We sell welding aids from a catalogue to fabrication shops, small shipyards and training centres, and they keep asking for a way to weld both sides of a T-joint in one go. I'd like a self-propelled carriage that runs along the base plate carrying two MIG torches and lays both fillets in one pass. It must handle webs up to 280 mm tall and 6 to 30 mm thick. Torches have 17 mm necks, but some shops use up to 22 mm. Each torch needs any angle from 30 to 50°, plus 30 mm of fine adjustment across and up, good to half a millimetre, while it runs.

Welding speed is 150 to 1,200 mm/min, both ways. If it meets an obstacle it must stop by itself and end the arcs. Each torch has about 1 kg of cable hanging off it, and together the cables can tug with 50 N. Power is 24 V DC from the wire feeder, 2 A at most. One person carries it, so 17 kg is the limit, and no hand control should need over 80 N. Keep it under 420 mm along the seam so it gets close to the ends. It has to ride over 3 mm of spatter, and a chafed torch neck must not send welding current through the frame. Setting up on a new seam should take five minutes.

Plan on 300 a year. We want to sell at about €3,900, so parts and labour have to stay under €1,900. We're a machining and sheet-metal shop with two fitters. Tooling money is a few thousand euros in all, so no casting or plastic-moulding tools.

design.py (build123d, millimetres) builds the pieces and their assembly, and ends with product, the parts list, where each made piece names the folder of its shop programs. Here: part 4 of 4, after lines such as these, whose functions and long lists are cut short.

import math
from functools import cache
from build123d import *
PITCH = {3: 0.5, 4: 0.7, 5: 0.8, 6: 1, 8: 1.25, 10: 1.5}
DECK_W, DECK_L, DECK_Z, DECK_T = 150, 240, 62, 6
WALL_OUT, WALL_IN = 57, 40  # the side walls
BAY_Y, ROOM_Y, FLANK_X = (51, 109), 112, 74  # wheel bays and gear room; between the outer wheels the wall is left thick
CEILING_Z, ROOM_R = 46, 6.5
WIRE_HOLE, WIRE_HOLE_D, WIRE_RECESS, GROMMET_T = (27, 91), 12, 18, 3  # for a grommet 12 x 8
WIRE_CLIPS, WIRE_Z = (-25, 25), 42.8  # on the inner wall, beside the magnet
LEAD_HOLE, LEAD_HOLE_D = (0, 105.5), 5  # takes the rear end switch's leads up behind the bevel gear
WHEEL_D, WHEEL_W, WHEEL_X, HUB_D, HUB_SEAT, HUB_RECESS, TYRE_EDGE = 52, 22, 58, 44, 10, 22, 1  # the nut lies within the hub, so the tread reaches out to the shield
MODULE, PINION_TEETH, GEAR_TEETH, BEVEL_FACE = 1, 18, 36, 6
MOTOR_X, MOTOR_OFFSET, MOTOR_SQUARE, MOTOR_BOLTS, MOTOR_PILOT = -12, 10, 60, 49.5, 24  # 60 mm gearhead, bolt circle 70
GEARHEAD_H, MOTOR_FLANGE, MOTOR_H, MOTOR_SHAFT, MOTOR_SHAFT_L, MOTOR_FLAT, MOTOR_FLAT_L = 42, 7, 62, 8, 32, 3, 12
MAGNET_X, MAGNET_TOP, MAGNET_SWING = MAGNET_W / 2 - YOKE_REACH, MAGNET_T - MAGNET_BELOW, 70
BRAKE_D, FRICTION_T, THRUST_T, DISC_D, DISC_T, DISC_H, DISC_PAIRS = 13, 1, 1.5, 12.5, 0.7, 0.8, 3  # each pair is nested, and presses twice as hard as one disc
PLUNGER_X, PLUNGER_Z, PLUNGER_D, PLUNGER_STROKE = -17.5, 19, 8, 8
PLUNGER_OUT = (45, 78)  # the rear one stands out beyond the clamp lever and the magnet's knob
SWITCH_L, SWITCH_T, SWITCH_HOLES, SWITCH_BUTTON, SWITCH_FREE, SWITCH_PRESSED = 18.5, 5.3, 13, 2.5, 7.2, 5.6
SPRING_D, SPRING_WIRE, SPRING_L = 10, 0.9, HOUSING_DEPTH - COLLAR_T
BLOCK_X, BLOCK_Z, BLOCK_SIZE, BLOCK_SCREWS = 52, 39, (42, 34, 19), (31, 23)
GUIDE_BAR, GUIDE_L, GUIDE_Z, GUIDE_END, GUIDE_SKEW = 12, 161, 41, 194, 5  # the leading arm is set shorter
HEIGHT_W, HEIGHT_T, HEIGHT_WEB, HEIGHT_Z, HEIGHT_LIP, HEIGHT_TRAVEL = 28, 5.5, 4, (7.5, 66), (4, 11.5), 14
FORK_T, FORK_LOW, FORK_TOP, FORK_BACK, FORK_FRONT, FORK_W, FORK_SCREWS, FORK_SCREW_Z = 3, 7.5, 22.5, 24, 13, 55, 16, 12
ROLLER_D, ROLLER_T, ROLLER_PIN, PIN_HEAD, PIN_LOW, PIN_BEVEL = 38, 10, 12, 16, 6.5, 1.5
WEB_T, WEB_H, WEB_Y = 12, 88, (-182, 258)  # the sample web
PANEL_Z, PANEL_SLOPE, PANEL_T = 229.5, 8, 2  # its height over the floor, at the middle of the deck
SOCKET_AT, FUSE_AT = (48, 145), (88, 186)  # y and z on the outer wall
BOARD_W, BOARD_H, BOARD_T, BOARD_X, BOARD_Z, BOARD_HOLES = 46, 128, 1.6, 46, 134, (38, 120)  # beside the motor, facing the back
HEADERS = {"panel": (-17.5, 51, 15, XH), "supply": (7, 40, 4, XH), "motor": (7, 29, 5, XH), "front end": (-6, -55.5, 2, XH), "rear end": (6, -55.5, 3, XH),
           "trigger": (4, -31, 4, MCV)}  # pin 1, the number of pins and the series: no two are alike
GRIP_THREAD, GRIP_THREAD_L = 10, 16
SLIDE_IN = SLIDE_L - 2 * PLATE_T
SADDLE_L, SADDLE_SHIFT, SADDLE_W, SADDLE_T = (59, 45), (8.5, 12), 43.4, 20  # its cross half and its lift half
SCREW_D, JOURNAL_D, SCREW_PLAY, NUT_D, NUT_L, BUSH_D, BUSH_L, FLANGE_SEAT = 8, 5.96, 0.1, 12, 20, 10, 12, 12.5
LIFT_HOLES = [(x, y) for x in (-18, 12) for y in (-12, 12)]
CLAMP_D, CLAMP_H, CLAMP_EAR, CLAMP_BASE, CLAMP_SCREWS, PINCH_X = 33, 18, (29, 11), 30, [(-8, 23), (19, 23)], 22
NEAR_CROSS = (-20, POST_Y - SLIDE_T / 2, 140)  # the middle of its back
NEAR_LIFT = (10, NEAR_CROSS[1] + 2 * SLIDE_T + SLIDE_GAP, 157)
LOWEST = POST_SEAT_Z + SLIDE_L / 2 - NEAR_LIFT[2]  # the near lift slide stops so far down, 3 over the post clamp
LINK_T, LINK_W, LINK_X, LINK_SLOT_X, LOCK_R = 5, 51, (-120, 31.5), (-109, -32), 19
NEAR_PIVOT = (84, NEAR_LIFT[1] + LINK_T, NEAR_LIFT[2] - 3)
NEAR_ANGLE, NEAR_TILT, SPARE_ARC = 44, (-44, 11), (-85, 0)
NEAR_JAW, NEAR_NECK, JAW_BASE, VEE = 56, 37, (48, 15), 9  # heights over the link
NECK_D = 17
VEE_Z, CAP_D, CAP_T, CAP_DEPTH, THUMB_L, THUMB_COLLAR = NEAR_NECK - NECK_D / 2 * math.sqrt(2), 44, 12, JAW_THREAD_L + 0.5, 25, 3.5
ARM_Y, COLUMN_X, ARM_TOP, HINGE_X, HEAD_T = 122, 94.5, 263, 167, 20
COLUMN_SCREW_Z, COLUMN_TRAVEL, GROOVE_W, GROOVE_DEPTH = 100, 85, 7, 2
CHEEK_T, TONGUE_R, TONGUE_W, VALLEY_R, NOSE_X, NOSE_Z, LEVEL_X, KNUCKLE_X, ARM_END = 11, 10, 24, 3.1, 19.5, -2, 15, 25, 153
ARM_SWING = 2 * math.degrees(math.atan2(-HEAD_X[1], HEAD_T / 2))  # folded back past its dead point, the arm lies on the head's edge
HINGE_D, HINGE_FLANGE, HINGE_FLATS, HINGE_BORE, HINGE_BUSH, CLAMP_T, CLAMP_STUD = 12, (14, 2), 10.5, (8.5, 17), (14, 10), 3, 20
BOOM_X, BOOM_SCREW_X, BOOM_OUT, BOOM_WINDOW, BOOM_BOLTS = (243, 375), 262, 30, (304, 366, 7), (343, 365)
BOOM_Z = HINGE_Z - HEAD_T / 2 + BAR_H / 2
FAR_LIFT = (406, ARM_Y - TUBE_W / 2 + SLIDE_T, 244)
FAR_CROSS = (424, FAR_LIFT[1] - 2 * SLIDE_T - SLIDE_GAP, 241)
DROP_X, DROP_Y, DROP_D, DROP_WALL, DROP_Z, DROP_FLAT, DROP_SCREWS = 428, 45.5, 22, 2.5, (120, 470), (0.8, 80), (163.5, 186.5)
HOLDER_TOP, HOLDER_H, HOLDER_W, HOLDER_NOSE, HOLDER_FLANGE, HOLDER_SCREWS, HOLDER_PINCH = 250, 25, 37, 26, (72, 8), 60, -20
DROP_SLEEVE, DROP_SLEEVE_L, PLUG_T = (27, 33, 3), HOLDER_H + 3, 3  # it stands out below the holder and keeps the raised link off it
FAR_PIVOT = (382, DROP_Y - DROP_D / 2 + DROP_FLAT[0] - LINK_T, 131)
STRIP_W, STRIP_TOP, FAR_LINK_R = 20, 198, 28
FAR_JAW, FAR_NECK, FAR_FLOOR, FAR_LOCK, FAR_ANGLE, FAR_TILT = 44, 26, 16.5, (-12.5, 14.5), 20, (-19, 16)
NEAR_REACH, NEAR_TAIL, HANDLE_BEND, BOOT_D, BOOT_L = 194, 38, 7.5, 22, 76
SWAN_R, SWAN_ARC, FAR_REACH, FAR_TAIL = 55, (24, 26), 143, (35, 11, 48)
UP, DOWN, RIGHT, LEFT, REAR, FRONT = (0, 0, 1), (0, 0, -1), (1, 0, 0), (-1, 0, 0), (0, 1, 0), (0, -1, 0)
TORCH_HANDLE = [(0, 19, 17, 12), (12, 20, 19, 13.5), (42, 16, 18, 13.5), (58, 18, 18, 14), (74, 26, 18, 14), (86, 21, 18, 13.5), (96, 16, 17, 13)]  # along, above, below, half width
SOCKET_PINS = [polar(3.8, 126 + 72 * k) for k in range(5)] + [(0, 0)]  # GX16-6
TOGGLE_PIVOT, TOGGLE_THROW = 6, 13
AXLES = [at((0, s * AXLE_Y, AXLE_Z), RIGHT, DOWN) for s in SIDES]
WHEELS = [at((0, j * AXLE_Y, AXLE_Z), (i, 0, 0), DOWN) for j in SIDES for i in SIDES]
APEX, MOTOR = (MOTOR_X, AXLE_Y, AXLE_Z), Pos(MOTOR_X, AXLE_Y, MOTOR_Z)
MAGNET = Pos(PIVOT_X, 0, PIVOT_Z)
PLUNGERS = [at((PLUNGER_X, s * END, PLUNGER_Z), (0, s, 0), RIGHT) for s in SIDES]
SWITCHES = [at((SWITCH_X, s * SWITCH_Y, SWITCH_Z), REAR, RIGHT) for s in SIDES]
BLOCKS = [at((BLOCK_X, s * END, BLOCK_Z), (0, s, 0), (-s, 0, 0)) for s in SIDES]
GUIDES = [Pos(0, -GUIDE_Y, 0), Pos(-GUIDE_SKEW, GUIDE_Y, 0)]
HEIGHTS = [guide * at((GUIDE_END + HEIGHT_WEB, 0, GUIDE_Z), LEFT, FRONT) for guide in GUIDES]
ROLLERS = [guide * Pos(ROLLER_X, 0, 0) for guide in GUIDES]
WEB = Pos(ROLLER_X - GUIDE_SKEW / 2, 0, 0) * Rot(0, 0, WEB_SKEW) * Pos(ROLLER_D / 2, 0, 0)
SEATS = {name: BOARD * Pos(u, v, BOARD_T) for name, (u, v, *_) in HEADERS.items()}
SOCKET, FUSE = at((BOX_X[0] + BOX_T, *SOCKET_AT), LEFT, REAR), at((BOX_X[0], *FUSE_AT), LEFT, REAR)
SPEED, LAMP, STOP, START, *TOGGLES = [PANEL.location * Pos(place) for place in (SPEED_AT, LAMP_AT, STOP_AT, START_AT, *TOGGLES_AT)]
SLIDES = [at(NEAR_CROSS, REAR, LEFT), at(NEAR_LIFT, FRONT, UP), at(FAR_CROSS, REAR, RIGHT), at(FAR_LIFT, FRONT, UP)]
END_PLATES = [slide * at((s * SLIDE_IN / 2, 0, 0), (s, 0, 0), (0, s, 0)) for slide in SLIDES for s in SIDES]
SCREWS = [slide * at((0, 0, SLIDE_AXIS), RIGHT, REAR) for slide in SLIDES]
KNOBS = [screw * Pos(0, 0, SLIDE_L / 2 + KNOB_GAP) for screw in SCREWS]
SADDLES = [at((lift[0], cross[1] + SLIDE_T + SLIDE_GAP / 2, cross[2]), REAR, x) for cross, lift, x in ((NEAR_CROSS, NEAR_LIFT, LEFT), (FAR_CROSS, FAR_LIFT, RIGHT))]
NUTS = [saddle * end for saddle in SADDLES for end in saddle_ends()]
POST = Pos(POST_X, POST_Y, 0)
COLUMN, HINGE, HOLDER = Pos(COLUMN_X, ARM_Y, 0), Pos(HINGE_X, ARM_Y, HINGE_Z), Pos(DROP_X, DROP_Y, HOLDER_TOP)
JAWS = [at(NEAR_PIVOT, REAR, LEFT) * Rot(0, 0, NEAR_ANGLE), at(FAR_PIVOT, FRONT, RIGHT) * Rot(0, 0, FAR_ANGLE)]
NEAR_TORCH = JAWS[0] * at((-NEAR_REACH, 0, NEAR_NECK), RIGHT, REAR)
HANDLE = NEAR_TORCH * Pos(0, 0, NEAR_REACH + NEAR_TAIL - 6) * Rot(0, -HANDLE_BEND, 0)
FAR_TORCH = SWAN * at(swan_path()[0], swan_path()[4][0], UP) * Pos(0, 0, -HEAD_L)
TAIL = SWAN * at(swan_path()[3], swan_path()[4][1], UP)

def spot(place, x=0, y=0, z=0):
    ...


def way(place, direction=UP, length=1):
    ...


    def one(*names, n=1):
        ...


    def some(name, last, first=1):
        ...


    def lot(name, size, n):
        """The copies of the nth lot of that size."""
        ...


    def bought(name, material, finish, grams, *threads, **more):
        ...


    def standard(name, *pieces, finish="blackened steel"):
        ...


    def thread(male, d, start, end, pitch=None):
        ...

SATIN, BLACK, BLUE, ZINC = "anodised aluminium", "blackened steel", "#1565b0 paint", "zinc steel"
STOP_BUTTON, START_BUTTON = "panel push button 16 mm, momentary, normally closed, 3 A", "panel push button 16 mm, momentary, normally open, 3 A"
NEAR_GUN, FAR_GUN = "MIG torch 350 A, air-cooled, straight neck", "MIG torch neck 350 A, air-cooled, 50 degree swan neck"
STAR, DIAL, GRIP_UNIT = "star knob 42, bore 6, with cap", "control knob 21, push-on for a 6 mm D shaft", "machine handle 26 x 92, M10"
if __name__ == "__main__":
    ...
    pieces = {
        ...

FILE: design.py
        "Toggle nut": bought("sealing nut M12 x 1, rubber-covered", "brass", "black rubber", 4, thread(False, 12, 0, 10, 1)),
        "Stop button": bought(STOP_BUTTON, "pbt", "black plastic", 8, thread(True, 16, 0, -12, 1)),
        "Stop button cap": bought(STOP_BUTTON, "pbt", "black plastic", 1.3),
        "Start button": bought(START_BUTTON, "pbt", "#2458d0 plastic", 8, thread(True, 16, 0, -12, 1)),
        "Start button cap": bought(START_BUTTON, "pbt", "#14224a plastic", 0.8),
        "Button nut": bought("panel nut M16 x 1, 3 high", "brass", "nickel", 2.4, thread(False, 16, 0, 3, 1)),
        "Grip": bought(GRIP_UNIT, "phenolic", "black plastic", 50),
        "Grip spindle": bought(GRIP_UNIT, "steel", ZINC, 70, thread(True, GRIP_THREAD, 0, -GRIP_THREAD_L)),
        "Screw bush": bought("flanged bush 6 x 8 x 8, flange 12 x 1, sintered bronze", "sintered bronze", "bronze", 1.6),
        "Rod bush": bought("wrapped composite bush 8 x 10 x 12", "steel, PTFE-lined", "bronze", 2.5),
        "Guide rod": bought("hardened linear shaft 8 h6 x 113", "hardened shaft steel", "chrome", 44),
        "Star knob": bought(STAR, "phenolic", "black plastic", 20),
        "Star knob cap": bought(STAR, "ABS", "#e04a38 plastic", 0.4),
        "Thumb screw": bought("knurled thumb screw M6 x 25, with thrust point", "steel", BLACK, 16, thread(True, 6, 0, 4 - THUMB_L)),
        "Clamp lever": bought("adjustable clamping lever 63, M8 x 20", "zinc", "black paint", 81, thread(True, 8, 0, -CLAMP_STUD)),
        "Upper tube plug": bought("push-in rubber buffer 25 x 3 for a bore of 17", "rubber", "black rubber", 5.8),
        "Lower tube plug": bought("push-in rubber plug 20 x 3 for a bore of 17", "rubber", "black rubber", 5.2),
        "Near nozzle": bought(NEAR_GUN, "copper", "chrome", 55),
        "Near contact tip": bought(NEAR_GUN, "copper", "copper", 15),
        "Near tip holder": bought(NEAR_GUN, "brass", "brass", 75),
        "Near insulator": bought(NEAR_GUN, "phenolic", "black plastic", 6),
        "Near neck": bought(NEAR_GUN, "copper, sheathed", "black plastic", 130),
        "Torch handle": bought(NEAR_GUN, "PA6-GF30", "#2c2c2e plastic", 120),
        "Cable boot": bought(NEAR_GUN, "rubber", "#2c2c2e plastic", 14),
        "Far nozzle": bought(FAR_GUN, "copper", "chrome", 55),
        "Far contact tip": bought(FAR_GUN, "copper", "copper", 15),
        "Far tip holder": bought(FAR_GUN, "brass", "brass", 75),
        "Far insulator": bought(FAR_GUN, "phenolic", "#3a2c28 plastic", 6),
        "Swan neck": bought(FAR_GUN, "copper, sheathed", "black plastic", 125),
        "Neck nut": bought(FAR_GUN, "brass", "nickel", 12),
        "Neck tail": bought(FAR_GUN, "copper", "copper", 28),

        **standard("ISO4762 M3x10", "Switch screw"),
        **standard("ISO4762 M3x16", "Shield screw", finish=ZINC),
        **standard("ISO4762 M3x12", "End plate screw"),
        **standard("ISO4762 M4x8", "Lever screw", "Box screw", "Carrier screw"),
        **standard("ISO4762 M4x10", "Bracket screw", "Roller bracket screw"),
        **standard("ISO4762 M4x12", "Post screw"),
        **standard("ISO4762 M4x25", "Block screw"),
        **standard("ISO4762 M4x60", "Motor screw"),
        **standard("ISO4762 M5x12", "Housing screw", "Near link screw"),
        **standard("ISO4762 M5x16", "Height screw", "Corner screw", "Lock screw", "Front bracket screw"),
        **standard("ISO4762 M5x20", "Post clamp screw", "Mount screw"),
        **standard("ISO4762 M5x25", "Head screw", "Holder pinch screw", "Column screw", "Shoe screw"),
        **standard("ISO4762 M5x35", "Far link screw"),
        **standard("ISO4762 M6x16", "Handle screw", "Near pivot screw", "Far pivot screw", "Holder screw"),
        **standard("ISO4762 M6x25", "Post pinch screw"),
        **standard("ISO7380 M3x6", "Cover screw", "Back screw", "Panel screw", "Board screw", finish=ZINC),
        **standard("ISO7380 M3x10", "Clip screw", finish=ZINC),
        **standard("ISO7380 M6x16", "Knob screw"),
        **standard("STANDOFF M3x16", "Standoff", finish=ZINC),
        **standard("INSERT M5x8", "Shoe insert", finish="brass"),
        **standard("STUD M6x20", "Boom stud", finish=ZINC),
        **standard("CLINCH M3", "Box nut", finish=ZINC),
        **standard("CLINCH M6", "Cap nut", finish=ZINC),
        **standard("ISO4032 M6", "Boom nut", finish=ZINC),
        **standard("ISO4032 M5", "Far link nut", finish=ZINC),
        **standard("ISO4026 M6x10", "Levelling screw"),
        **standard("ISO7089 M4", "Lever washer", "Roller bracket washer"),
        **standard("ISO7089 M5", "Height washer", "Near link washer", "Lock washer", "Far link washer"),
        **standard("ISO7089 M6", "Handle washer", "Post pinch washer", "Pivot washer", "Holder washer"),
        **standard("ISO7089 M8", "Wheel washer", finish=ZINC),
        **standard("ISO7040 M8", "Wheel nut", finish=ZINC),
        **standard("ISO4032 M10", "Grip nut", finish=ZINC),
        **standard("DIN1587 M8", "Dome nut", finish="chrome"),
    }

    ENDS = ((1, "front"), (2, "rear"))
    PLUNGER_COPIES = one("Plunger", "Rear plunger")
    BOARD_HEADERS, BOARD_PLUGS = ([f"{name.capitalize()} {kind}-1" for name in HEADERS] for kind in ("header", "plug"))
    SLIDE_NAMES = ("near cross", "near lift", "far cross", "far lift")
    SLIDE_BODIES = ("Near cross slide-1", "Lift slide-1", "Far cross slide-1", "Lift slide-2")
    NEAR_PARTS = one("Near nozzle", "Near contact tip", "Near tip holder", "Near insulator", "Near neck", "Torch handle", "Cable boot")
    FAR_PARTS = one("Far nozzle", "Far contact tip", "Far tip holder", "Far insulator", "Swan neck", "Neck nut", "Neck tail")

    def on_axle(n):
        return one("Axle", "Sprocket", "Drive pin", n=n) + [copy for name in ("Bearing inner ring", "Wheel key", "Wheel hub", "Tyre", "Wheel washer", "Wheel nut") for copy in lot(name, 2, n)]

    def on_slide(n):
        return [SLIDE_BODIES[n - 1], *lot("End plate", 2, n), *lot("End plate screw", 8, n), *lot("Screw bush", 2, n), *lot("Guide rod", 2, n)]

    def on_saddle(n):
        return [f"Saddle-{n}", *lot("Lead nut", 2, n), *lot("Rod bush", 8, n)]

    def on_block(n, side):
        return one(f"{side} torch block", f"{side} block cap", f"{side} pivot screw") + one("Pivot washer", "Lock washer", "Lock screw", "Cap nut", "Thumb screw", "Thrust pad", n=n)

    bodies = {
        "frame": ["Chassis-1"],
        "front axle": on_axle(1),
        "rear axle": on_axle(2) + ["Bevel gear-1", "Drive pin-3"],
        "motor shaft": one("Motor shaft", "Bevel pinion") + some("Pinion bearing inner ring", 2),
        "magnet": one("Yoke", "Shoulder screw", "Thrust washer", "Stop pin", "Magnet shaft", "Yoke pin", "Release lever", "Lever washer", "Lever screw", "Lever knob", "Knob screw")
        + some("Magnet", 2) + some("Brake washer", 2) + some("Disc spring", 2 * DISC_PAIRS),
        **{f"{end} plunger": [PLUNGER_COPIES[n - 1]] for n, end in ENDS},
        **{f"{end} switch": one("End switch button", n=n) for n, end in ENDS},
        **{f"{end} guide": one("Guide arm", "Height plate", "Height screw", "Height washer", n=n) for n, end in ENDS},
        **{f"{end} roller height": one("Roller bracket", "Roller pin", "Dome nut", n=n) + lot("Roller bracket screw", 2, n) + lot("Roller bracket washer", 2, n) for n, end in ENDS},
        **{f"{end} roller": one("Roller", n=n) for n, end in ENDS},
        "speed": one("Potentiometer shaft", "Speed knob", "Speed knob inlay"),
        "direction": ["Toggle lever-1"],
        "weld": ["Toggle lever-2"],
        "stop": ["Stop button cap-1"],
        "start": ["Start button cap-1"],
        "near swivel": ["Post-1", *some("Post screw", 4), *on_slide(1)],
        "near cross": on_saddle(1),
        "near lift": on_slide(2) + ["Lift stop pin-1"] + some("Near link screw", 4) + some("Near link washer", 4),
        "near link": ["Near link-1"],
        "near tilt": on_block(1, "Near") + NEAR_PARTS,
        "column": one("Column sleeve", "Corner block", "Head", "Rest button") + some("Hinge bush", 2) + some("Corner screw", 2) + some("Head screw", 4) + ["Wing screw-3"],
        "arm": one("Arm", "Hinge pin", "Clamp washer", "Clamp lever", "Levelling screw") + some("Hinge washer", 2),
        "boom": one("Boom", "Slide mount") + some("Gib screw", 2) + some("Boom stud", 2) + some("Boom nut", 2) + some("Mount screw", 4) + ["Wing screw-4"] + on_slide(4),
        "far lift": on_saddle(2),
        "far cross": on_slide(3) + one("Tube holder", "Holder pinch screw", "Drop sleeve") + some("Holder screw", 2) + some("Holder washer", 2),
        "drop tube": one("Drop tube", "Upper tube plug", "Lower tube plug", "Far link") + some("Far link screw", 2) + some("Far link washer", 2) + some("Far link nut", 2),
        "far tilt": on_block(2, "Far") + FAR_PARTS,
        "work": ["Sample web-1"],
        **{f"{name} knob": one("Lead screw", "Star knob", "Star knob cap", "Knob pin", n=n) for n, name in enumerate(SLIDE_NAMES, 1)},
    }

    # The shoulder, lever, knob, gib and levelling screws and the dome nuts go in with thread-locking compound, which is not listed as a join
    # Nor is the strip of glue between the drop sleeve and its holder, opposite the slit: it keeps the link from pushing the sleeve up while the pinch screw is slack
    joins = [
        *[[f"Tyre-{n}", f"Wheel hub-{n}", "overmould"] for n in range(1, 5)],
        *[[f"Bearing inner ring-{n}", f"Axle-{(n + 1) // 2}", "press"] for n in range(1, 5)],
        *[[copy, "Chassis-1", "press"] for copy in some("Shaft seal", 4)],
        *[[f"Drive pin-{n}", other, "press"] for n, others in enumerate((("Axle-1", "Sprocket-1"), ("Axle-2", "Sprocket-2"), ("Axle-2", "Bevel gear-1")), 1) for other in others],
        *[[magnet, "Yoke-1", "glue"] for magnet in some("Magnet", 2)],
        ["Stop pin-1", "Yoke-1", "press"],
        ["Magnet buffer-1", "Front magnet bracket-1", "glue"],
        *[[copy, "Bevel pinion-1", "press"] for copy in some("Pinion bearing inner ring", 2)],
        *[[copy, "Chain shoe-1", "press"] for copy in some("Shoe insert", 2)],
        *[[copy, "Board carrier-1", "press"] for copy in some("Standoff", 4)],
        *[[header, "Control board-1", "solder"] for header in BOARD_HEADERS],
        *[[plug, header, "press"] for plug, header in zip(BOARD_PLUGS, BOARD_HEADERS)],
        ["Grommet-1", "Chassis-1", "snap"],
        *[[clip, "Chassis-1", "glue"] for clip in some("Wire clip", 2)],
        ["Warning plate-1", "Box back-1", "glue"],
        *[[copy, "Control box-1", "press"] for copy in some("Box nut", 6)],
        *[[copy, "Box back-1", "press"] for copy in some("Box nut", 8, 7)],
        ["Cap nut-1", "Near block cap-1", "press"],
        ["Cap nut-2", "Far block cap-1", "press"],
        *[[f"Thrust pad-{n}", f"Thumb screw-{n}", "snap"] for n in (1, 2)],
        ["Hinge pin-1", "Arm-1", "press"],
        *[[copy, "Head-1", "press"] for copy in some("Hinge bush", 2) + ["Rest button-1"]],
        *[["Yoke pin-1", other, "press"] for other in one("Yoke", "Magnet shaft")],
        ["Speed knob-1", "Potentiometer shaft-1", "press"],
        *[[f"Screw bush-{n}", f"End plate-{n}", "press"] for n in range(1, 9)],
        *[[f"Knob pin-{n}", other, "press"] for n in range(1, 5) for other in one("Lead screw", "Star knob", n=n)],
        *[[copy, f"Saddle-{n}", "press"] for n in (1, 2) for copy in on_saddle(n)[1:]],
        ["Lift stop pin-1", "Lift slide-1", "press"],
        ["Post sleeve-1", "Post clamp-1", "clamp"],
        ["Drop sleeve-1", "Tube holder-1", "clamp"],
        *[[copy, "Boom-1", "press"] for copy in some("Boom stud", 2)],
        *[[copy, "Drop tube-1", "press"] for copy in one("Upper tube plug", "Lower tube plug")],
    ]

    def joint(name, kind, on, place, axis, travel=None, **more):
        place = spot(place) if isinstance(place, Location) else list(place)
        return {"name": name, "type": kind, "on": on, "moves": name, "at": place, "axis": list(axis), **({"range": list(travel)} if travel else {}), **more}

    def stroke(half, ahead, behind):
        """Of a slide whose body and saddle stand at these two places."""
        free, offset = (SLIDE_IN - SADDLE_L[half]) / 2, ahead - SADDLE_SHIFT[half] - behind
        return -free - offset, free - offset

    FEED = PITCH[SCREW_D] / 360
    FEEDS = (FEED, FEED, FEED, -FEED)
    STROKES = (stroke(0, NEAR_LIFT[0], NEAR_CROSS[0]), (LOWEST, stroke(1, NEAR_LIFT[2], NEAR_CROSS[2])[1]), stroke(0, FAR_CROSS[0], FAR_LIFT[0]), stroke(1, FAR_CROSS[2], FAR_LIFT[2]))
    RAISED, DRAWN_BACK = {"column": COLUMN_TRAVEL}, {"near cross knob": STROKES[0][0] / FEED}
    CLEARED = ({}, {**DRAWN_BACK, "near tilt": -10}, RAISED, RAISED)
    LINK_OFFSET = NEAR_LIFT[0] - NEAR_PIVOT[0]

    # A clamped setting is moved with its screws slackened; they are drawn tight and ride with one of its two sides
    joints = [
        *[joint(f"{end} axle", "hinge", "frame", AXLES[n - 1], RIGHT) for n, end in ENDS],
        joint("motor shaft", "hinge", "frame", MOTOR, UP),
        joint("magnet", "hinge", "frame", MAGNET, REAR, (0, MAGNET_SWING), holds_by=["Brake washer-2", "Front magnet bracket-1"]),
        *[joint(f"{end} plunger", "slide", "frame", PLUNGERS[n - 1], way(PLUNGERS[n - 1], DOWN), (0, PLUNGER_STROKE)) for n, end in ENDS],
        *[joint(f"{end} switch", "slide", "frame", spot(SWITCHES[n - 1], -SWITCH_BUTTON, SWITCH_FREE), way(SWITCHES[n - 1], FRONT), (0, 2.1)) for n, end in ENDS],
        *[joint(f"{end} guide", "slide", "frame", spot(GUIDES[n - 1], BLOCK_X, 0, GUIDE_Z), RIGHT, reach, holds_by=one("Wing screw", "Guide arm", n=n), comes_out=True)
          for (n, end), reach in zip(ENDS, ((-112, 0), (-90, 0)))],
        *[joint(f"{end} roller height", "slide", f"{end} guide", HEIGHTS[n - 1], UP, (0, HEIGHT_TRAVEL), holds_by=one("Roller bracket", "Height plate", n=n)) for n, end in ENDS],
        *[joint(f"{end} roller", "hinge", f"{end} roller height", spot(ROLLERS[n - 1], z=FORK_TOP - FORK_T - ROLLER_T / 2), UP) for n, end in ENDS],
        joint("speed", "hinge", "frame", SPEED, way(SPEED, DOWN), (-150, 150), holds_by=one("Potentiometer shaft", "Potentiometer")),
        *[joint(name, "hinge", "frame", spot(place, z=TOGGLE_PIVOT), way(place, RIGHT), (-TOGGLE_THROW, TOGGLE_THROW), holds_by=one("Toggle lever", "Toggle switch", n=n))
          for n, (name, place) in enumerate(zip(("direction", "weld"), TOGGLES), 1)],
        *[joint(name, "slide", "frame", place, way(place, DOWN), (0, 2.5)) for name, place in (("stop", STOP), ("start", START))],
        joint("near swivel", "hinge", "frame", spot(POST, z=DECK_Z + CLAMP_H), UP, (-13.5, 9), holds_by=["Post sleeve-1", "Post-1"]),
        joint("near cross", "slide", "near swivel", SADDLES[0], RIGHT, STROKES[0]),
        joint("near lift", "slide", "near cross", SADDLES[0], UP, STROKES[1]),
        joint("near link", "slide", "near lift", NEAR_PIVOT, RIGHT, (LINK_OFFSET + LIFT_HOLES[1][1] - LINK_SLOT_X[1], LINK_OFFSET + LIFT_HOLES[0][1] - LINK_SLOT_X[0]), holds_by=["Near link-1", "Lift slide-1"], after=DRAWN_BACK),
        joint("near tilt", "hinge", "near link", NEAR_PIVOT, REAR, NEAR_TILT, holds_by=["Near torch block-1", "Near link-1"], after={**DRAWN_BACK, "near lift knob": 20 / FEED}),
        joint("column", "slide", "frame", spot(COLUMN, z=COLUMN_SCREW_Z), UP, (0, COLUMN_TRAVEL), holds_by=["Wing screw-3", "Column-1"]),
        joint("arm", "hinge", "column", HINGE, FRONT, (0, ARM_SWING), holds_by=["Hinge washer-1", "Head-1"]),
        joint("boom", "slide", "arm", (BOOM_SCREW_X, ARM_Y, BOOM_Z), RIGHT, (HINGE_X + KNUCKLE_X - BOOM_X[0], BOOM_OUT), holds_by=["Wing screw-4", "Arm-1"], after=RAISED),
        joint("far lift", "slide", "boom", SADDLES[1], UP, STROKES[3]),
        joint("far cross", "slide", "far lift", SADDLES[1], RIGHT, STROKES[2]),
        # The tube's lower travel is for a fillet that lies below the plate on which the carriage runs; it is slid through with the arm folded back.
        joint("drop tube", "turn-slide", "far cross", HOLDER, UP, (HOLDER_TOP + DROP_SLEEVE[2] - DROP_Z[1], HOLDER_TOP - DROP_SLEEVE_L - STRIP_TOP), holds_by=["Drop sleeve-1", "Drop tube-1"], after={"arm": ARM_SWING}),
        joint("far tilt", "hinge", "drop tube", FAR_PIVOT, FRONT, FAR_TILT, holds_by=["Far torch block-1", "Far link-1"], after=RAISED),
        joint("work", "slide", "frame", WEB, way(WEB, FRONT), (0, WEB_Y[1] - WEB_Y[0]), loose=True),
        *[joint(f"{name} knob", "hinge", on, screw, way(screw), sorted(end / feed for end in ends), after=first)
          for name, on, screw, ends, feed, first in zip(SLIDE_NAMES, ("near swivel", "near lift", "far cross", "boom"), SCREWS, STROKES, FEEDS, CLEARED)],
    ]

    couples = [
        # It is the motor that drives the axle; the pair is written from the axle, whose angle is the travel
        {"follows": "motor shaft", "drive": "rear axle", "ratio": -GEAR_TEETH / PINION_TEETH, "between": ["Bevel pinion-1", "Bevel gear-1"]},
        {"follows": "front axle", "drive": "rear axle", "between": ["Sprocket-1", "Sprocket-2"], "belt": "Chain-1"},
        *[{"follows": name, "drive": f"{name} knob", "ratio": feed, "between": one("Lead nut", "Lead screw", n=n)} for n, (name, feed) in enumerate(zip(SLIDE_NAMES, FEEDS), 1)],
    ]

    def put(copies, direction=None, distance=30, **more):
        copies = [copies] if isinstance(copies, str) else copies
        return {"put": copies, **({"from": list(direction), "travel": distance} if direction else {}), **more}

    def group(name, steps, direction, distance=60, **more):
        return [{"group": name, "steps": steps}, put("@" + name, direction, distance, **more)]

    def wheel_steps(n):
        # A sleeve presses the bearing's inner ring up to the axle's shoulder, while the outer ring slides up to the inner circlip.
        out = way(WHEELS[n - 1])
        return [put(one("Bearing inner ring", "Bearing outer ring", n=n), out, 45), put(f"Circlip-{n}", out, 35), put(f"Shaft seal-{n}", out, 35), put(f"Wheel key-{n}", DOWN, 20),
                *group(f"wheel {n}", [put(f"Wheel hub-{n}"), put(f"Tyre-{n}", in_place="poured")], out, 30), put(f"Wheel washer-{n}", out, 15), put(f"Wheel nut-{n}", out, 15)]

    def plunger_steps(n):
        out = way(PLUNGERS[n - 1])
        inside = [put(f"Plunger housing-{n}"), put(PLUNGER_COPIES[n - 1], way(PLUNGERS[n - 1], DOWN), PLUNGER_OUT[n - 1] + 5), put(f"Plunger spring-{n}", way(PLUNGERS[n - 1], DOWN), 35)]
        return [*group(f"plunger {n}", inside, out, 20), put(lot("Housing screw", 2, n), out, 35)]

    def guide_steps(n):
        out = way(BLOCKS[n - 1])
        arm = [put(f"Guide arm-{n}"), put(f"Height plate-{n}", RIGHT), put(f"Height washer-{n}", RIGHT), put(f"Height screw-{n}", RIGHT), put(f"Roller bracket-{n}", RIGHT),
               put(lot("Roller bracket washer", 2, n), LEFT, 10), put(lot("Roller bracket screw", 2, n), LEFT, 15),
               *group(f"roller {n}", [put(f"Roller pin-{n}"), put(f"Roller-{n}", UP)], DOWN, 30), put(f"Dome nut-{n}", UP, 50)]
        return [put(f"Guide block-{n}", out), put(lot("Block screw", 4, n), out), *group(f"guide {n}", arm, RIGHT, 90), put(f"Wing screw-{n}", out, 20)]

    def saddle_steps(n):
        steps = [put(f"Saddle-{n}")]
        for k in (2 * n - 1, 2 * n):
            out, back = way(NUTS[k - 1]), way(NUTS[k - 1], DOWN)
            steps += [put(f"Lead nut-{k}", out), put(lot("Rod bush", 4, k)[:2], out, 20), put(lot("Rod bush", 4, k)[2:], back, 20)]
        for k in (2 * n - 1, 2 * n):
            steps += [put(f"Lead screw-{k}", way(SCREWS[k - 1]), 130), put(lot("Guide rod", 2, k), way(SCREWS[k - 1]), 130), put(SLIDE_BODIES[k - 1], way(SLIDES[k - 1], DOWN), 40)]
            for p in (2 * k - 1, 2 * k):
                out = way(END_PLATES[p - 1])
                steps += [*group(f"end plate {p}", [put(f"End plate-{p}"), put(f"Screw bush-{p}", way(END_PLATES[p - 1], DOWN), 15)], out), put(lot("End plate screw", 4, p), out, 20)]
            steps += [put(one("Star knob", "Star knob cap", n=k), way(KNOBS[k - 1]), 20), put(f"Knob pin-{k}", way(KNOBS[k - 1], RIGHT), 20)]
        return steps

    def block_steps(n, side, parts):
        out, back = way(JAWS[n - 1]), way(JAWS[n - 1], DOWN)
        return [put(f"{side} torch block-1", out), put(one("Pivot washer", "Lock washer", n=n), back, 15), put([f"{side} pivot screw-1", f"Lock screw-{n}"], back, 25),
                put(parts, out, 45), *group(f"cap {n}", [put(f"{side} block cap-1"), put(f"Cap nut-{n}", back, 15), put(f"Thumb screw-{n}", out), put(f"Thrust pad-{n}", back, 10)], out, 25)]

    ABOVE, BELOW = way(SPEED), way(SPEED, DOWN)
    order = [
        put("Chassis-1"),
        *[put(one("End switch", "End switch button", n=n), path=[way(PLUNGERS[n - 1], DOWN, 3), [0, 0, -30]]) for n, _ in ENDS],
        *[put(lot("Switch screw", 2, n), path=[way(PLUNGERS[n - 1], DOWN, 15), [0, 0, -30]]) for n, _ in ENDS],
        put("Grommet-1", UP, 15),
        put(some("Wire clip", 2), path=[[-5, 0, 0], [0, 0, -50]]),
        *group("shoe", [put("Chain shoe-1"), put(some("Shoe insert", 2), LEFT, 15)], DOWN, 40),
        put(some("Shoe washer", 2), LEFT, 25),
        put(some("Shoe screw", 2), LEFT, 50),
        # The magnets are lowered into their seats one at a time, from a screw jig.
        *group("magnet unit", [put("Yoke-1"), *[put(magnet, DOWN, 20) for magnet in some("Magnet", 2)], put("Stop pin-1", REAR, 20), put("Brake washer-1", FRONT, 10),
                               *group("buffer", [put("Front magnet bracket-1"), put("Magnet buffer-1", UP, 10)], FRONT, 20),
                               *[put(copy, FRONT, 10) for copy in ["Brake washer-2", "Thrust washer-1", *some("Disc spring", 2 * DISC_PAIRS)]], put("Shoulder screw-1", FRONT),
                               put("Rear magnet bracket-1", REAR, 20)], DOWN),
        put(some("Front bracket screw", 2) + some("Bracket screw", 2), DOWN, 55),
        put("Magnet shaft-1", REAR, 100),
        put("Yoke pin-1", DOWN),
        *[put(f"Circlip-{n + 4}", way(wheel), 35) for n, wheel in enumerate(WHEELS, 1)],
        put(some("Sprocket", 2) + ["Bevel gear-1"], DOWN, 50),
        put(some("Axle", 2), RIGHT, 160),
        put(some("Drive pin", 3), DOWN, 35),
        put("Chain-1", in_place="threaded"),
        *[step for n in range(1, 5) for step in wheel_steps(n)],
        *group("pinion", [put("Bevel pinion-1"), *[put(one("Pinion bearing inner ring", "Pinion bearing outer ring", n=n), UP, 20) for n in (1, 2)]], UP, 30),
        put("Motor spacer-1", UP, 10),

        *group("box", [put("Control box-1"), *[put(lot("Box nut", 2, n), path=[[0, -10, 0], [x, 0, 0], [0, 30, 0]]) for n, x in ((1, 20), (2, -20))],
                       put(lot("Box nut", 2, 3), path=[way(SPEED, DOWN, 10), [-10, 0, 0], [0, 90, 0]]), put("Socket-1", path=[[30, 0, 0], [0, 90, 0]]), put("Socket nut-1", LEFT, 15),
                       put("Fuse holder-1", LEFT, 35), put("Fuse holder nut-1", path=[[30, 0, 0], [0, 50, 0]])], UP, 30),
        put(some("Box screw", 3), UP, 190),
        put(one("Gear motor", "Motor shaft"), UP, 210),
        put(some("Motor screw", 4), UP, 190),
        *group("carrier", [put("Board carrier-1"), put(some("Standoff", 4), FRONT, 20), *group("board", [put("Control board-1"), put(BOARD_HEADERS, REAR, 10)], REAR, 10),
                           put(some("Board screw", 4), REAR, 10)], None, path=[[0, 0, 5], [0, 16, 0], [0, 0, 180]]),
        put(some("Carrier screw", 2), UP, 190),
        put("Bottom cover-1", DOWN, 20),
        put(some("Cover screw", 6), DOWN, 15),
        *group("panel", [put("Panel-1"), put(one("Potentiometer", "Potentiometer shaft"), BELOW, 20), put("Potentiometer nut-1", ABOVE, 20), put(one("Speed knob", "Speed knob inlay"), ABOVE, 20),
                         *[put(one("Toggle switch", "Toggle lever", n=n), BELOW, 40) for n in (1, 2)], put(some("Toggle nut", 2), ABOVE, 35), put("Lamp-1", ABOVE), put("Lamp nut-1", BELOW),
                         put(one("Stop button", "Stop button cap"), ABOVE, 35), put(one("Start button", "Start button cap"), ABOVE, 35), put(some("Button nut", 2), BELOW, 35)], ABOVE, 50),
        put(BOARD_PLUGS[:-1], path=[[0, 35, 0], [-10, 0, 0], [0, 35, 0]]),
        put("Trigger plug-1", REAR, 70),
        *group("back", [put("Box back-1"), put(lot("Box nut", 2, 4), path=[way(SPEED, DOWN, 10), [0, -20, 0]])], REAR, 30),
        put(some("Back screw", 4), REAR, 10),
        put("Warning plate-1", REAR, 10),
        put("Cable clip-1", ABOVE, 10),
        put(some("Panel screw", 3) + ["Clip screw-1"], ABOVE, 15),
        put("Plug-1", LEFT, 20),
        put("Handle arm-1", FRONT),
        put(some("Handle washer", 2), UP, 15),
        put(some("Handle screw", 2), UP, 20),
        put(one("Grip", "Grip spindle"), FRONT, 20),
        put("Grip nut-1", REAR, 15),
        *plunger_steps(1),
        *plunger_steps(2),
        put(some("Shield spacer", 2), RIGHT, 10),
        put("Spatter shield-1", RIGHT),
        put(some("Shield washer", 2), RIGHT, 10),
        put(some("Shield screw", 2), RIGHT, 15),
        put("Column-1", RIGHT),
        put(some("Column screw", 2), RIGHT),
        put("Post clamp-1", UP),
        put(some("Post clamp screw", 2), UP),
        put("Post sleeve-1", UP),
        *group("near head", [*saddle_steps(1), put("Lift stop pin-1", REAR, 15), put("Post-1", DOWN), put(some("Post screw", 4), DOWN, 15), put("Near link-1", REAR), put(some("Near link washer", 4), REAR, 10),
                             put(some("Near link screw", 4), REAR, 15), *block_steps(1, "Near", NEAR_PARTS)], None, path=[[0, 0, 20], [0, -160, 0]]),
        put("Post pinch washer-1", FRONT, 10),
        put("Post pinch screw-1", FRONT),
        *guide_steps(1),
        *guide_steps(2),
        *group("lever", [put("Release lever-1"), put("Knob screw-1", FRONT, 20), put("Lever knob-1", REAR, 15)], REAR, 60),
        put("Lever washer-1", REAR, 10),
        put("Lever screw-1", REAR, 15),
        *group("column head", [put("Column sleeve-1"), put("Corner block-1", UP), put(some("Corner screw", 2), LEFT, 20), put("Head-1", UP), put(some("Head screw", 4), UP),
                               put("Hinge bush-1", FRONT), put("Hinge bush-2", REAR), put("Rest button-1", UP, 15)], UP, 145),
        put("Wing screw-3", RIGHT, 20),
        *group("arm", [put("Arm-1"), put("Hinge pin-1", FRONT, 45), put("Hinge washer-1", REAR, 35)], FRONT, 50),
        put("Hinge washer-2", REAR, 10),
        put("Clamp washer-1", REAR, 10),
        put("Clamp lever-1", REAR, 45),
        put("Levelling screw-1", UP, 15),
        *group("boom", [put("Boom-1"), *[put(copy, path=[[0, -24, 0], [45, 0, 0]]) for copy in some("Boom stud", 2)]], RIGHT, 90),
        put(some("Gib screw", 2), REAR, 10),
        put("Wing screw-4", UP, 20),
        put("Slide mount-1", REAR),
        put(some("Boom nut", 2), REAR, 15),
        *group("far head", [*saddle_steps(2), put("Tube holder-1", FRONT), put(some("Holder washer", 2), FRONT, 10), put(some("Holder screw", 2), FRONT, 20), put("Drop sleeve-1", UP),
                            put("Holder pinch screw-1", LEFT)], FRONT),
        put(some("Mount screw", 4), REAR),
        *group("drop tube", [put("Drop tube-1"), put("Upper tube plug-1", UP, 20), put("Lower tube plug-1", DOWN, 20)], UP, 140),
        put("Far link-1", FRONT),
        put(some("Far link washer", 2), FRONT, 10),
        put(some("Far link screw", 2), FRONT, 40),
        put(some("Far link nut", 2), REAR, 12),
        *block_steps(2, "Far", FAR_PARTS),
        put("Sample web-1", way(WEB, FRONT), 450),
    ]

    def cable(d, colour, points, first, last, on=()):
        """It leaves and arrives the given ways, and runs smoothly through the points between."""
        ways = [first, *[(Vector(b) - Vector(a)).normalized() + (Vector(c) - Vector(b)).normalized() for a, b, c in zip(points, points[1:], points[2:])], last]
        holders = [*on, *["frame"] * len(points)]
        return {"d": d, "finish": colour, "through": [[body, list(point), [round(v, 3) for v in Vector(heading).normalized()]] for body, point, heading in zip(holders, points, ways)]}

    def wire(header, pin, start, heading, *through, rise=3):
        """From a terminal to a contact of a plug on the board."""
        series = HEADERS[header][3]
        x, y, z = spot(SEATS[header], pin * series["pitch"], 0, series["mated"])
        between = [*through, *[(x, y + 9, z + rise)] * bool(rise)]
        return cable(1.3, ("red plastic", "black plastic", "yellow plastic", "blue plastic")[pin % 4], [start, *between, (x, y, z)], heading, FRONT)

    def from_panel(pin, start):
        """Over the motor to the panel's plug, which is pulled through the open back before the panel is lifted."""
        x, y, _ = start
        over_motor = [(x + 9, y, LOOM_Z), (16, 66 + pin, LOOM_Z)] if x < 0 else [(x + 8, y + 4, LOOM_Z + 1)] if x < BOARD_X / 2 else [(x + 3, y + 2, LOOM_Z + 6)]
        return wire("panel", pin, start, BELOW, *over_motor)

    def from_socket(pin):
        """Over the motor; the triggers' four go on down, behind the other plugs."""
        x, y, z = spot(SOCKET, *SOCKET_PINS[pin], -12)
        over_motor = (x + 8 + pin, y, z + 12), (x + 13 + pin, y, LOOM_Z - 14), (x + 32, y, LOOM_Z - 3)
        if pin == 1:
            return wire("supply", 3, (x, y, z), RIGHT, *over_motor, (16, 63, LOOM_Z - 5))
        return wire("trigger", pin - 2, (x, y, z), RIGHT, *over_motor, (16, 78 + 1.5 * pin, LOOM_Z - 5), (44 - 2 * pin, 84, LOOM_Z - 18), (46 - 3 * pin, 80, BOARD_Z - 10))

    def from_front_switch(k):
        """Along the wall on the web's side, in its clips, and up through the grommet."""
        (x, y, low), z, wall, hole = spot(SWITCHES[0], SWITCH_L / 2, 1.8 * k - 1.5), WIRE_Z + 0.9 - 1.8 * k, WALL_IN - 2.3, (WIRE_HOLE[0] + 2 * k - 1, WIRE_HOLE[1])
        return wire("front end", k, (x, y, low), RIGHT, (x + 8, y + 1, low), (wall - 12, 8 - ROOM_Y, z - 5), (wall, 22 - ROOM_Y, z), (wall, 30 - ROOM_Y, z),
                    (wall, hole[1] - 25, z), (wall, hole[1] - 15, z), (*hole, CEILING_Z + 3), (*hole, CEILING_Z + 9), (*hole, DECK_Z + 6), rise=-1)

    def from_rear_switch(k):
        """Straight up through the deck, away from the gears, and along the box's back."""
        (x, y, low), hole = spot(SWITCHES[1], SWITCH_L / 2, -1.5, 1.6 * k - 0.8), (LEAD_HOLE[0] - 0.5, LEAD_HOLE[1] + 1.6 * k - 0.8)
        return wire("rear end", 2 * k, (x, y, low), RIGHT, (hole[0], y - 1, low + 6), (*hole, CEILING_Z - 1), (*hole, DECK_Z - 4), (*hole, DECK_Z + 2), (10, hole[1], 76), (26, hole[1] - 3, 79), rise=-1)

    LOOM_Z = 191
    MOTOR_PINS = [spot(MOTOR, 33, y - MOTOR_OFFSET, GEARHEAD_H + MOTOR_FLANGE + MOTOR_H - 10) for y in (8, 4, 0, -4, -8)]
    TERMINALS = [*[spot(TOGGLES[1], 0, y, -PANEL_T - 27) for y in (9.5, 0, -9.5)], *[spot(place, x, 0, -30) for place in (START, STOP) for x in (-4, 4)],
                 *[spot(TOGGLES[0], 0, y, -PANEL_T - 27) for y in (9.5, 0, -9.5)], *[spot(LAMP, x, 0, -21) for x in (-1.6, 1.6)], *[spot(SPEED, x, 0, -PANEL_T - 14) for x in (-5, 0, 5)]]
    TORCH_Y = NEAR_PIVOT[1] + NEAR_NECK
    # Supply: 24 V DC, 2 A, from the wire feeder through plug and socket (pins 1 and 2) and the T 2 A fuse to the board's 4-pin plug.
    # 24 V run rail, 1 A, 1.7 A at most: through the stop button and a self-holding relay to the torch relays' coils, and through a diode to the H-bridge.
    # The start button pulls that relay in; a tap on stop, or a loss of supply, drops it until start is pressed again.
    # 5 V rail, 50 mA: from the board's regulator to the controller, the gates, the Hall sensor, the potentiometer and the lamp.
    # Motor (DRV8871 bridge, two wires) and Hall sensor (three wires, to a counter input): the 5-pin plug.
    # End switches, 24 V, 2 mA, on the 2-pin and 3-pin plugs: each turns the drive towards it into braking (both bridge inputs high), so the carriage can still back off; either drops both torch relays.
    # Start and stop buttons, both toggles, potentiometer and lamp: the 15-pin plug.
    # Torch triggers: two relay contacts, by a wide 4-pin plug of their own to pins 3 to 6 of the socket. There is no holding brake on the motor and no fan.
    cables = [
        cable(NECK_D, "black rubber", [*[spot(HANDLE, z=TORCH_HANDLE[-1][0] + z) for z in (-20, BOOT_L - 10, BOOT_L)],
                                       *[(x, TORCH_Y, z) for x, z in ((-128, 290), (-186, 254), (-242, 155), (-272, 62), (-345, 9))]], way(HANDLE), LEFT, ["near tilt"] * 3),
        cable(6.8, "black rubber", [spot(SOCKET, z=16), spot(SOCKET, z=42), *[(x, SOCKET_AT[0], z) for x, z in ((-148, 127), (-171, 92), (-190, 36), (-235, 3.6))]], LEFT, LEFT),
        cable(1.3, "red plastic", [spot(SOCKET, *SOCKET_PINS[0], -12), (-54, 54, 156), (-45, 76, 180), spot(FUSE, -3, 0, -27)], RIGHT, LEFT),
        wire("supply", 0, spot(FUSE, 3, 0, -27), RIGHT, (-32, 88, LOOM_Z - 2), (16, 76, LOOM_Z - 3)),
        *[from_socket(pin) for pin in range(1, 6)],
        *[wire("motor", pin, start, RIGHT, rise=0) for pin, start in enumerate(MOTOR_PINS)],
        *[from_panel(pin, start) for pin, start in enumerate(TERMINALS)],
        *[lead(k) for lead in (from_front_switch, from_rear_switch) for k in range(2)],
    ]

    SEAM = 120
    PARKED = {"arm": 55, "column": 25, "boom": -20, "drop tube.slide": -25, "far tilt": 10, "far cross knob": 10 / FEED, "far lift knob": -12 / FEED,
              "near cross knob": -25 / FEED, "near lift knob": 15 / FEED, "near tilt": -6, "near swivel": -3, "magnet": MAGNET_SWING}

    product = {
        "name": "Dual-torch fillet welding carriage",
        "yearly": 300,
        "pieces": pieces,
        "bodies": bodies,
        "joins": joins,
        "joints": joints,
        "couples": couples,
        "followers": [{"joint": f"{end} switch", "between": [f"End switch button-{n}", PLUNGER_COPIES[n - 1]], "toward": -1} for n, end in ENDS],
        "rolls": {"along": [0, 1, 0], "wheels": [["front axle", "Tyre-1", "Tyre-2"], ["rear axle", "Tyre-3", "Tyre-4"]], "driven_by": "rear axle"},
        "springs": [{"copy": f"Plunger spring-{n}", "from": ["frame", spot(PLUNGERS[n - 1])], "to": [f"{end} plunger", spot(PLUNGERS[n - 1], z=SPRING_L)]} for n, end in ENDS],
        "cables": cables,
        "drives": [{"joint": "rear axle", "by": ["Gear motor-1", "Motor shaft-1"], "rated": 7.4, "peak": 11, "speed": 50, "brake": False}],
        "tools": [{"on": "Near nozzle-1", "at": spot(NEAR_TORCH), "payload_kg": 1}, {"on": "Far nozzle-1", "at": spot(FAR_TORCH), "payload_kg": 1}],
        "order": order,
        "show": [{"move": PARKED, "seconds": 1.5},
                 {"move": {name: 0 for name in PARKED}, "seconds": 1.5},
                 {"move": {"speed": 90, "direction": TOGGLE_THROW, "weld": TOGGLE_THROW, "start": 2}, "seconds": 0.4},
                 {"move": {"start": 0}, "seconds": 0.2},
                 {"move": {"rear axle": -math.degrees(2 * SEAM / WHEEL_D), "work": SEAM, **{f"{end} roller": -math.degrees(2 * SEAM / ROLLER_D) for _, end in ENDS}}, "seconds": 3, "steady": True}],
        "spec": {"grams": 13500, "volts": 24, "watts": 25,
                 "flows": [{"of": "shielding gas", "bar": 0.1, "in": inlet, "out": spot(torch, 5, 0, 3), "bore": 2}
                           for inlet, torch in ((spot(HANDLE, z=TORCH_HANDLE[-1][0] - 23), NEAR_TORCH), (spot(TAIL, z=FAR_TAIL[1] + FAR_TAIL[2] - 3), FAR_TORCH))]},
    }
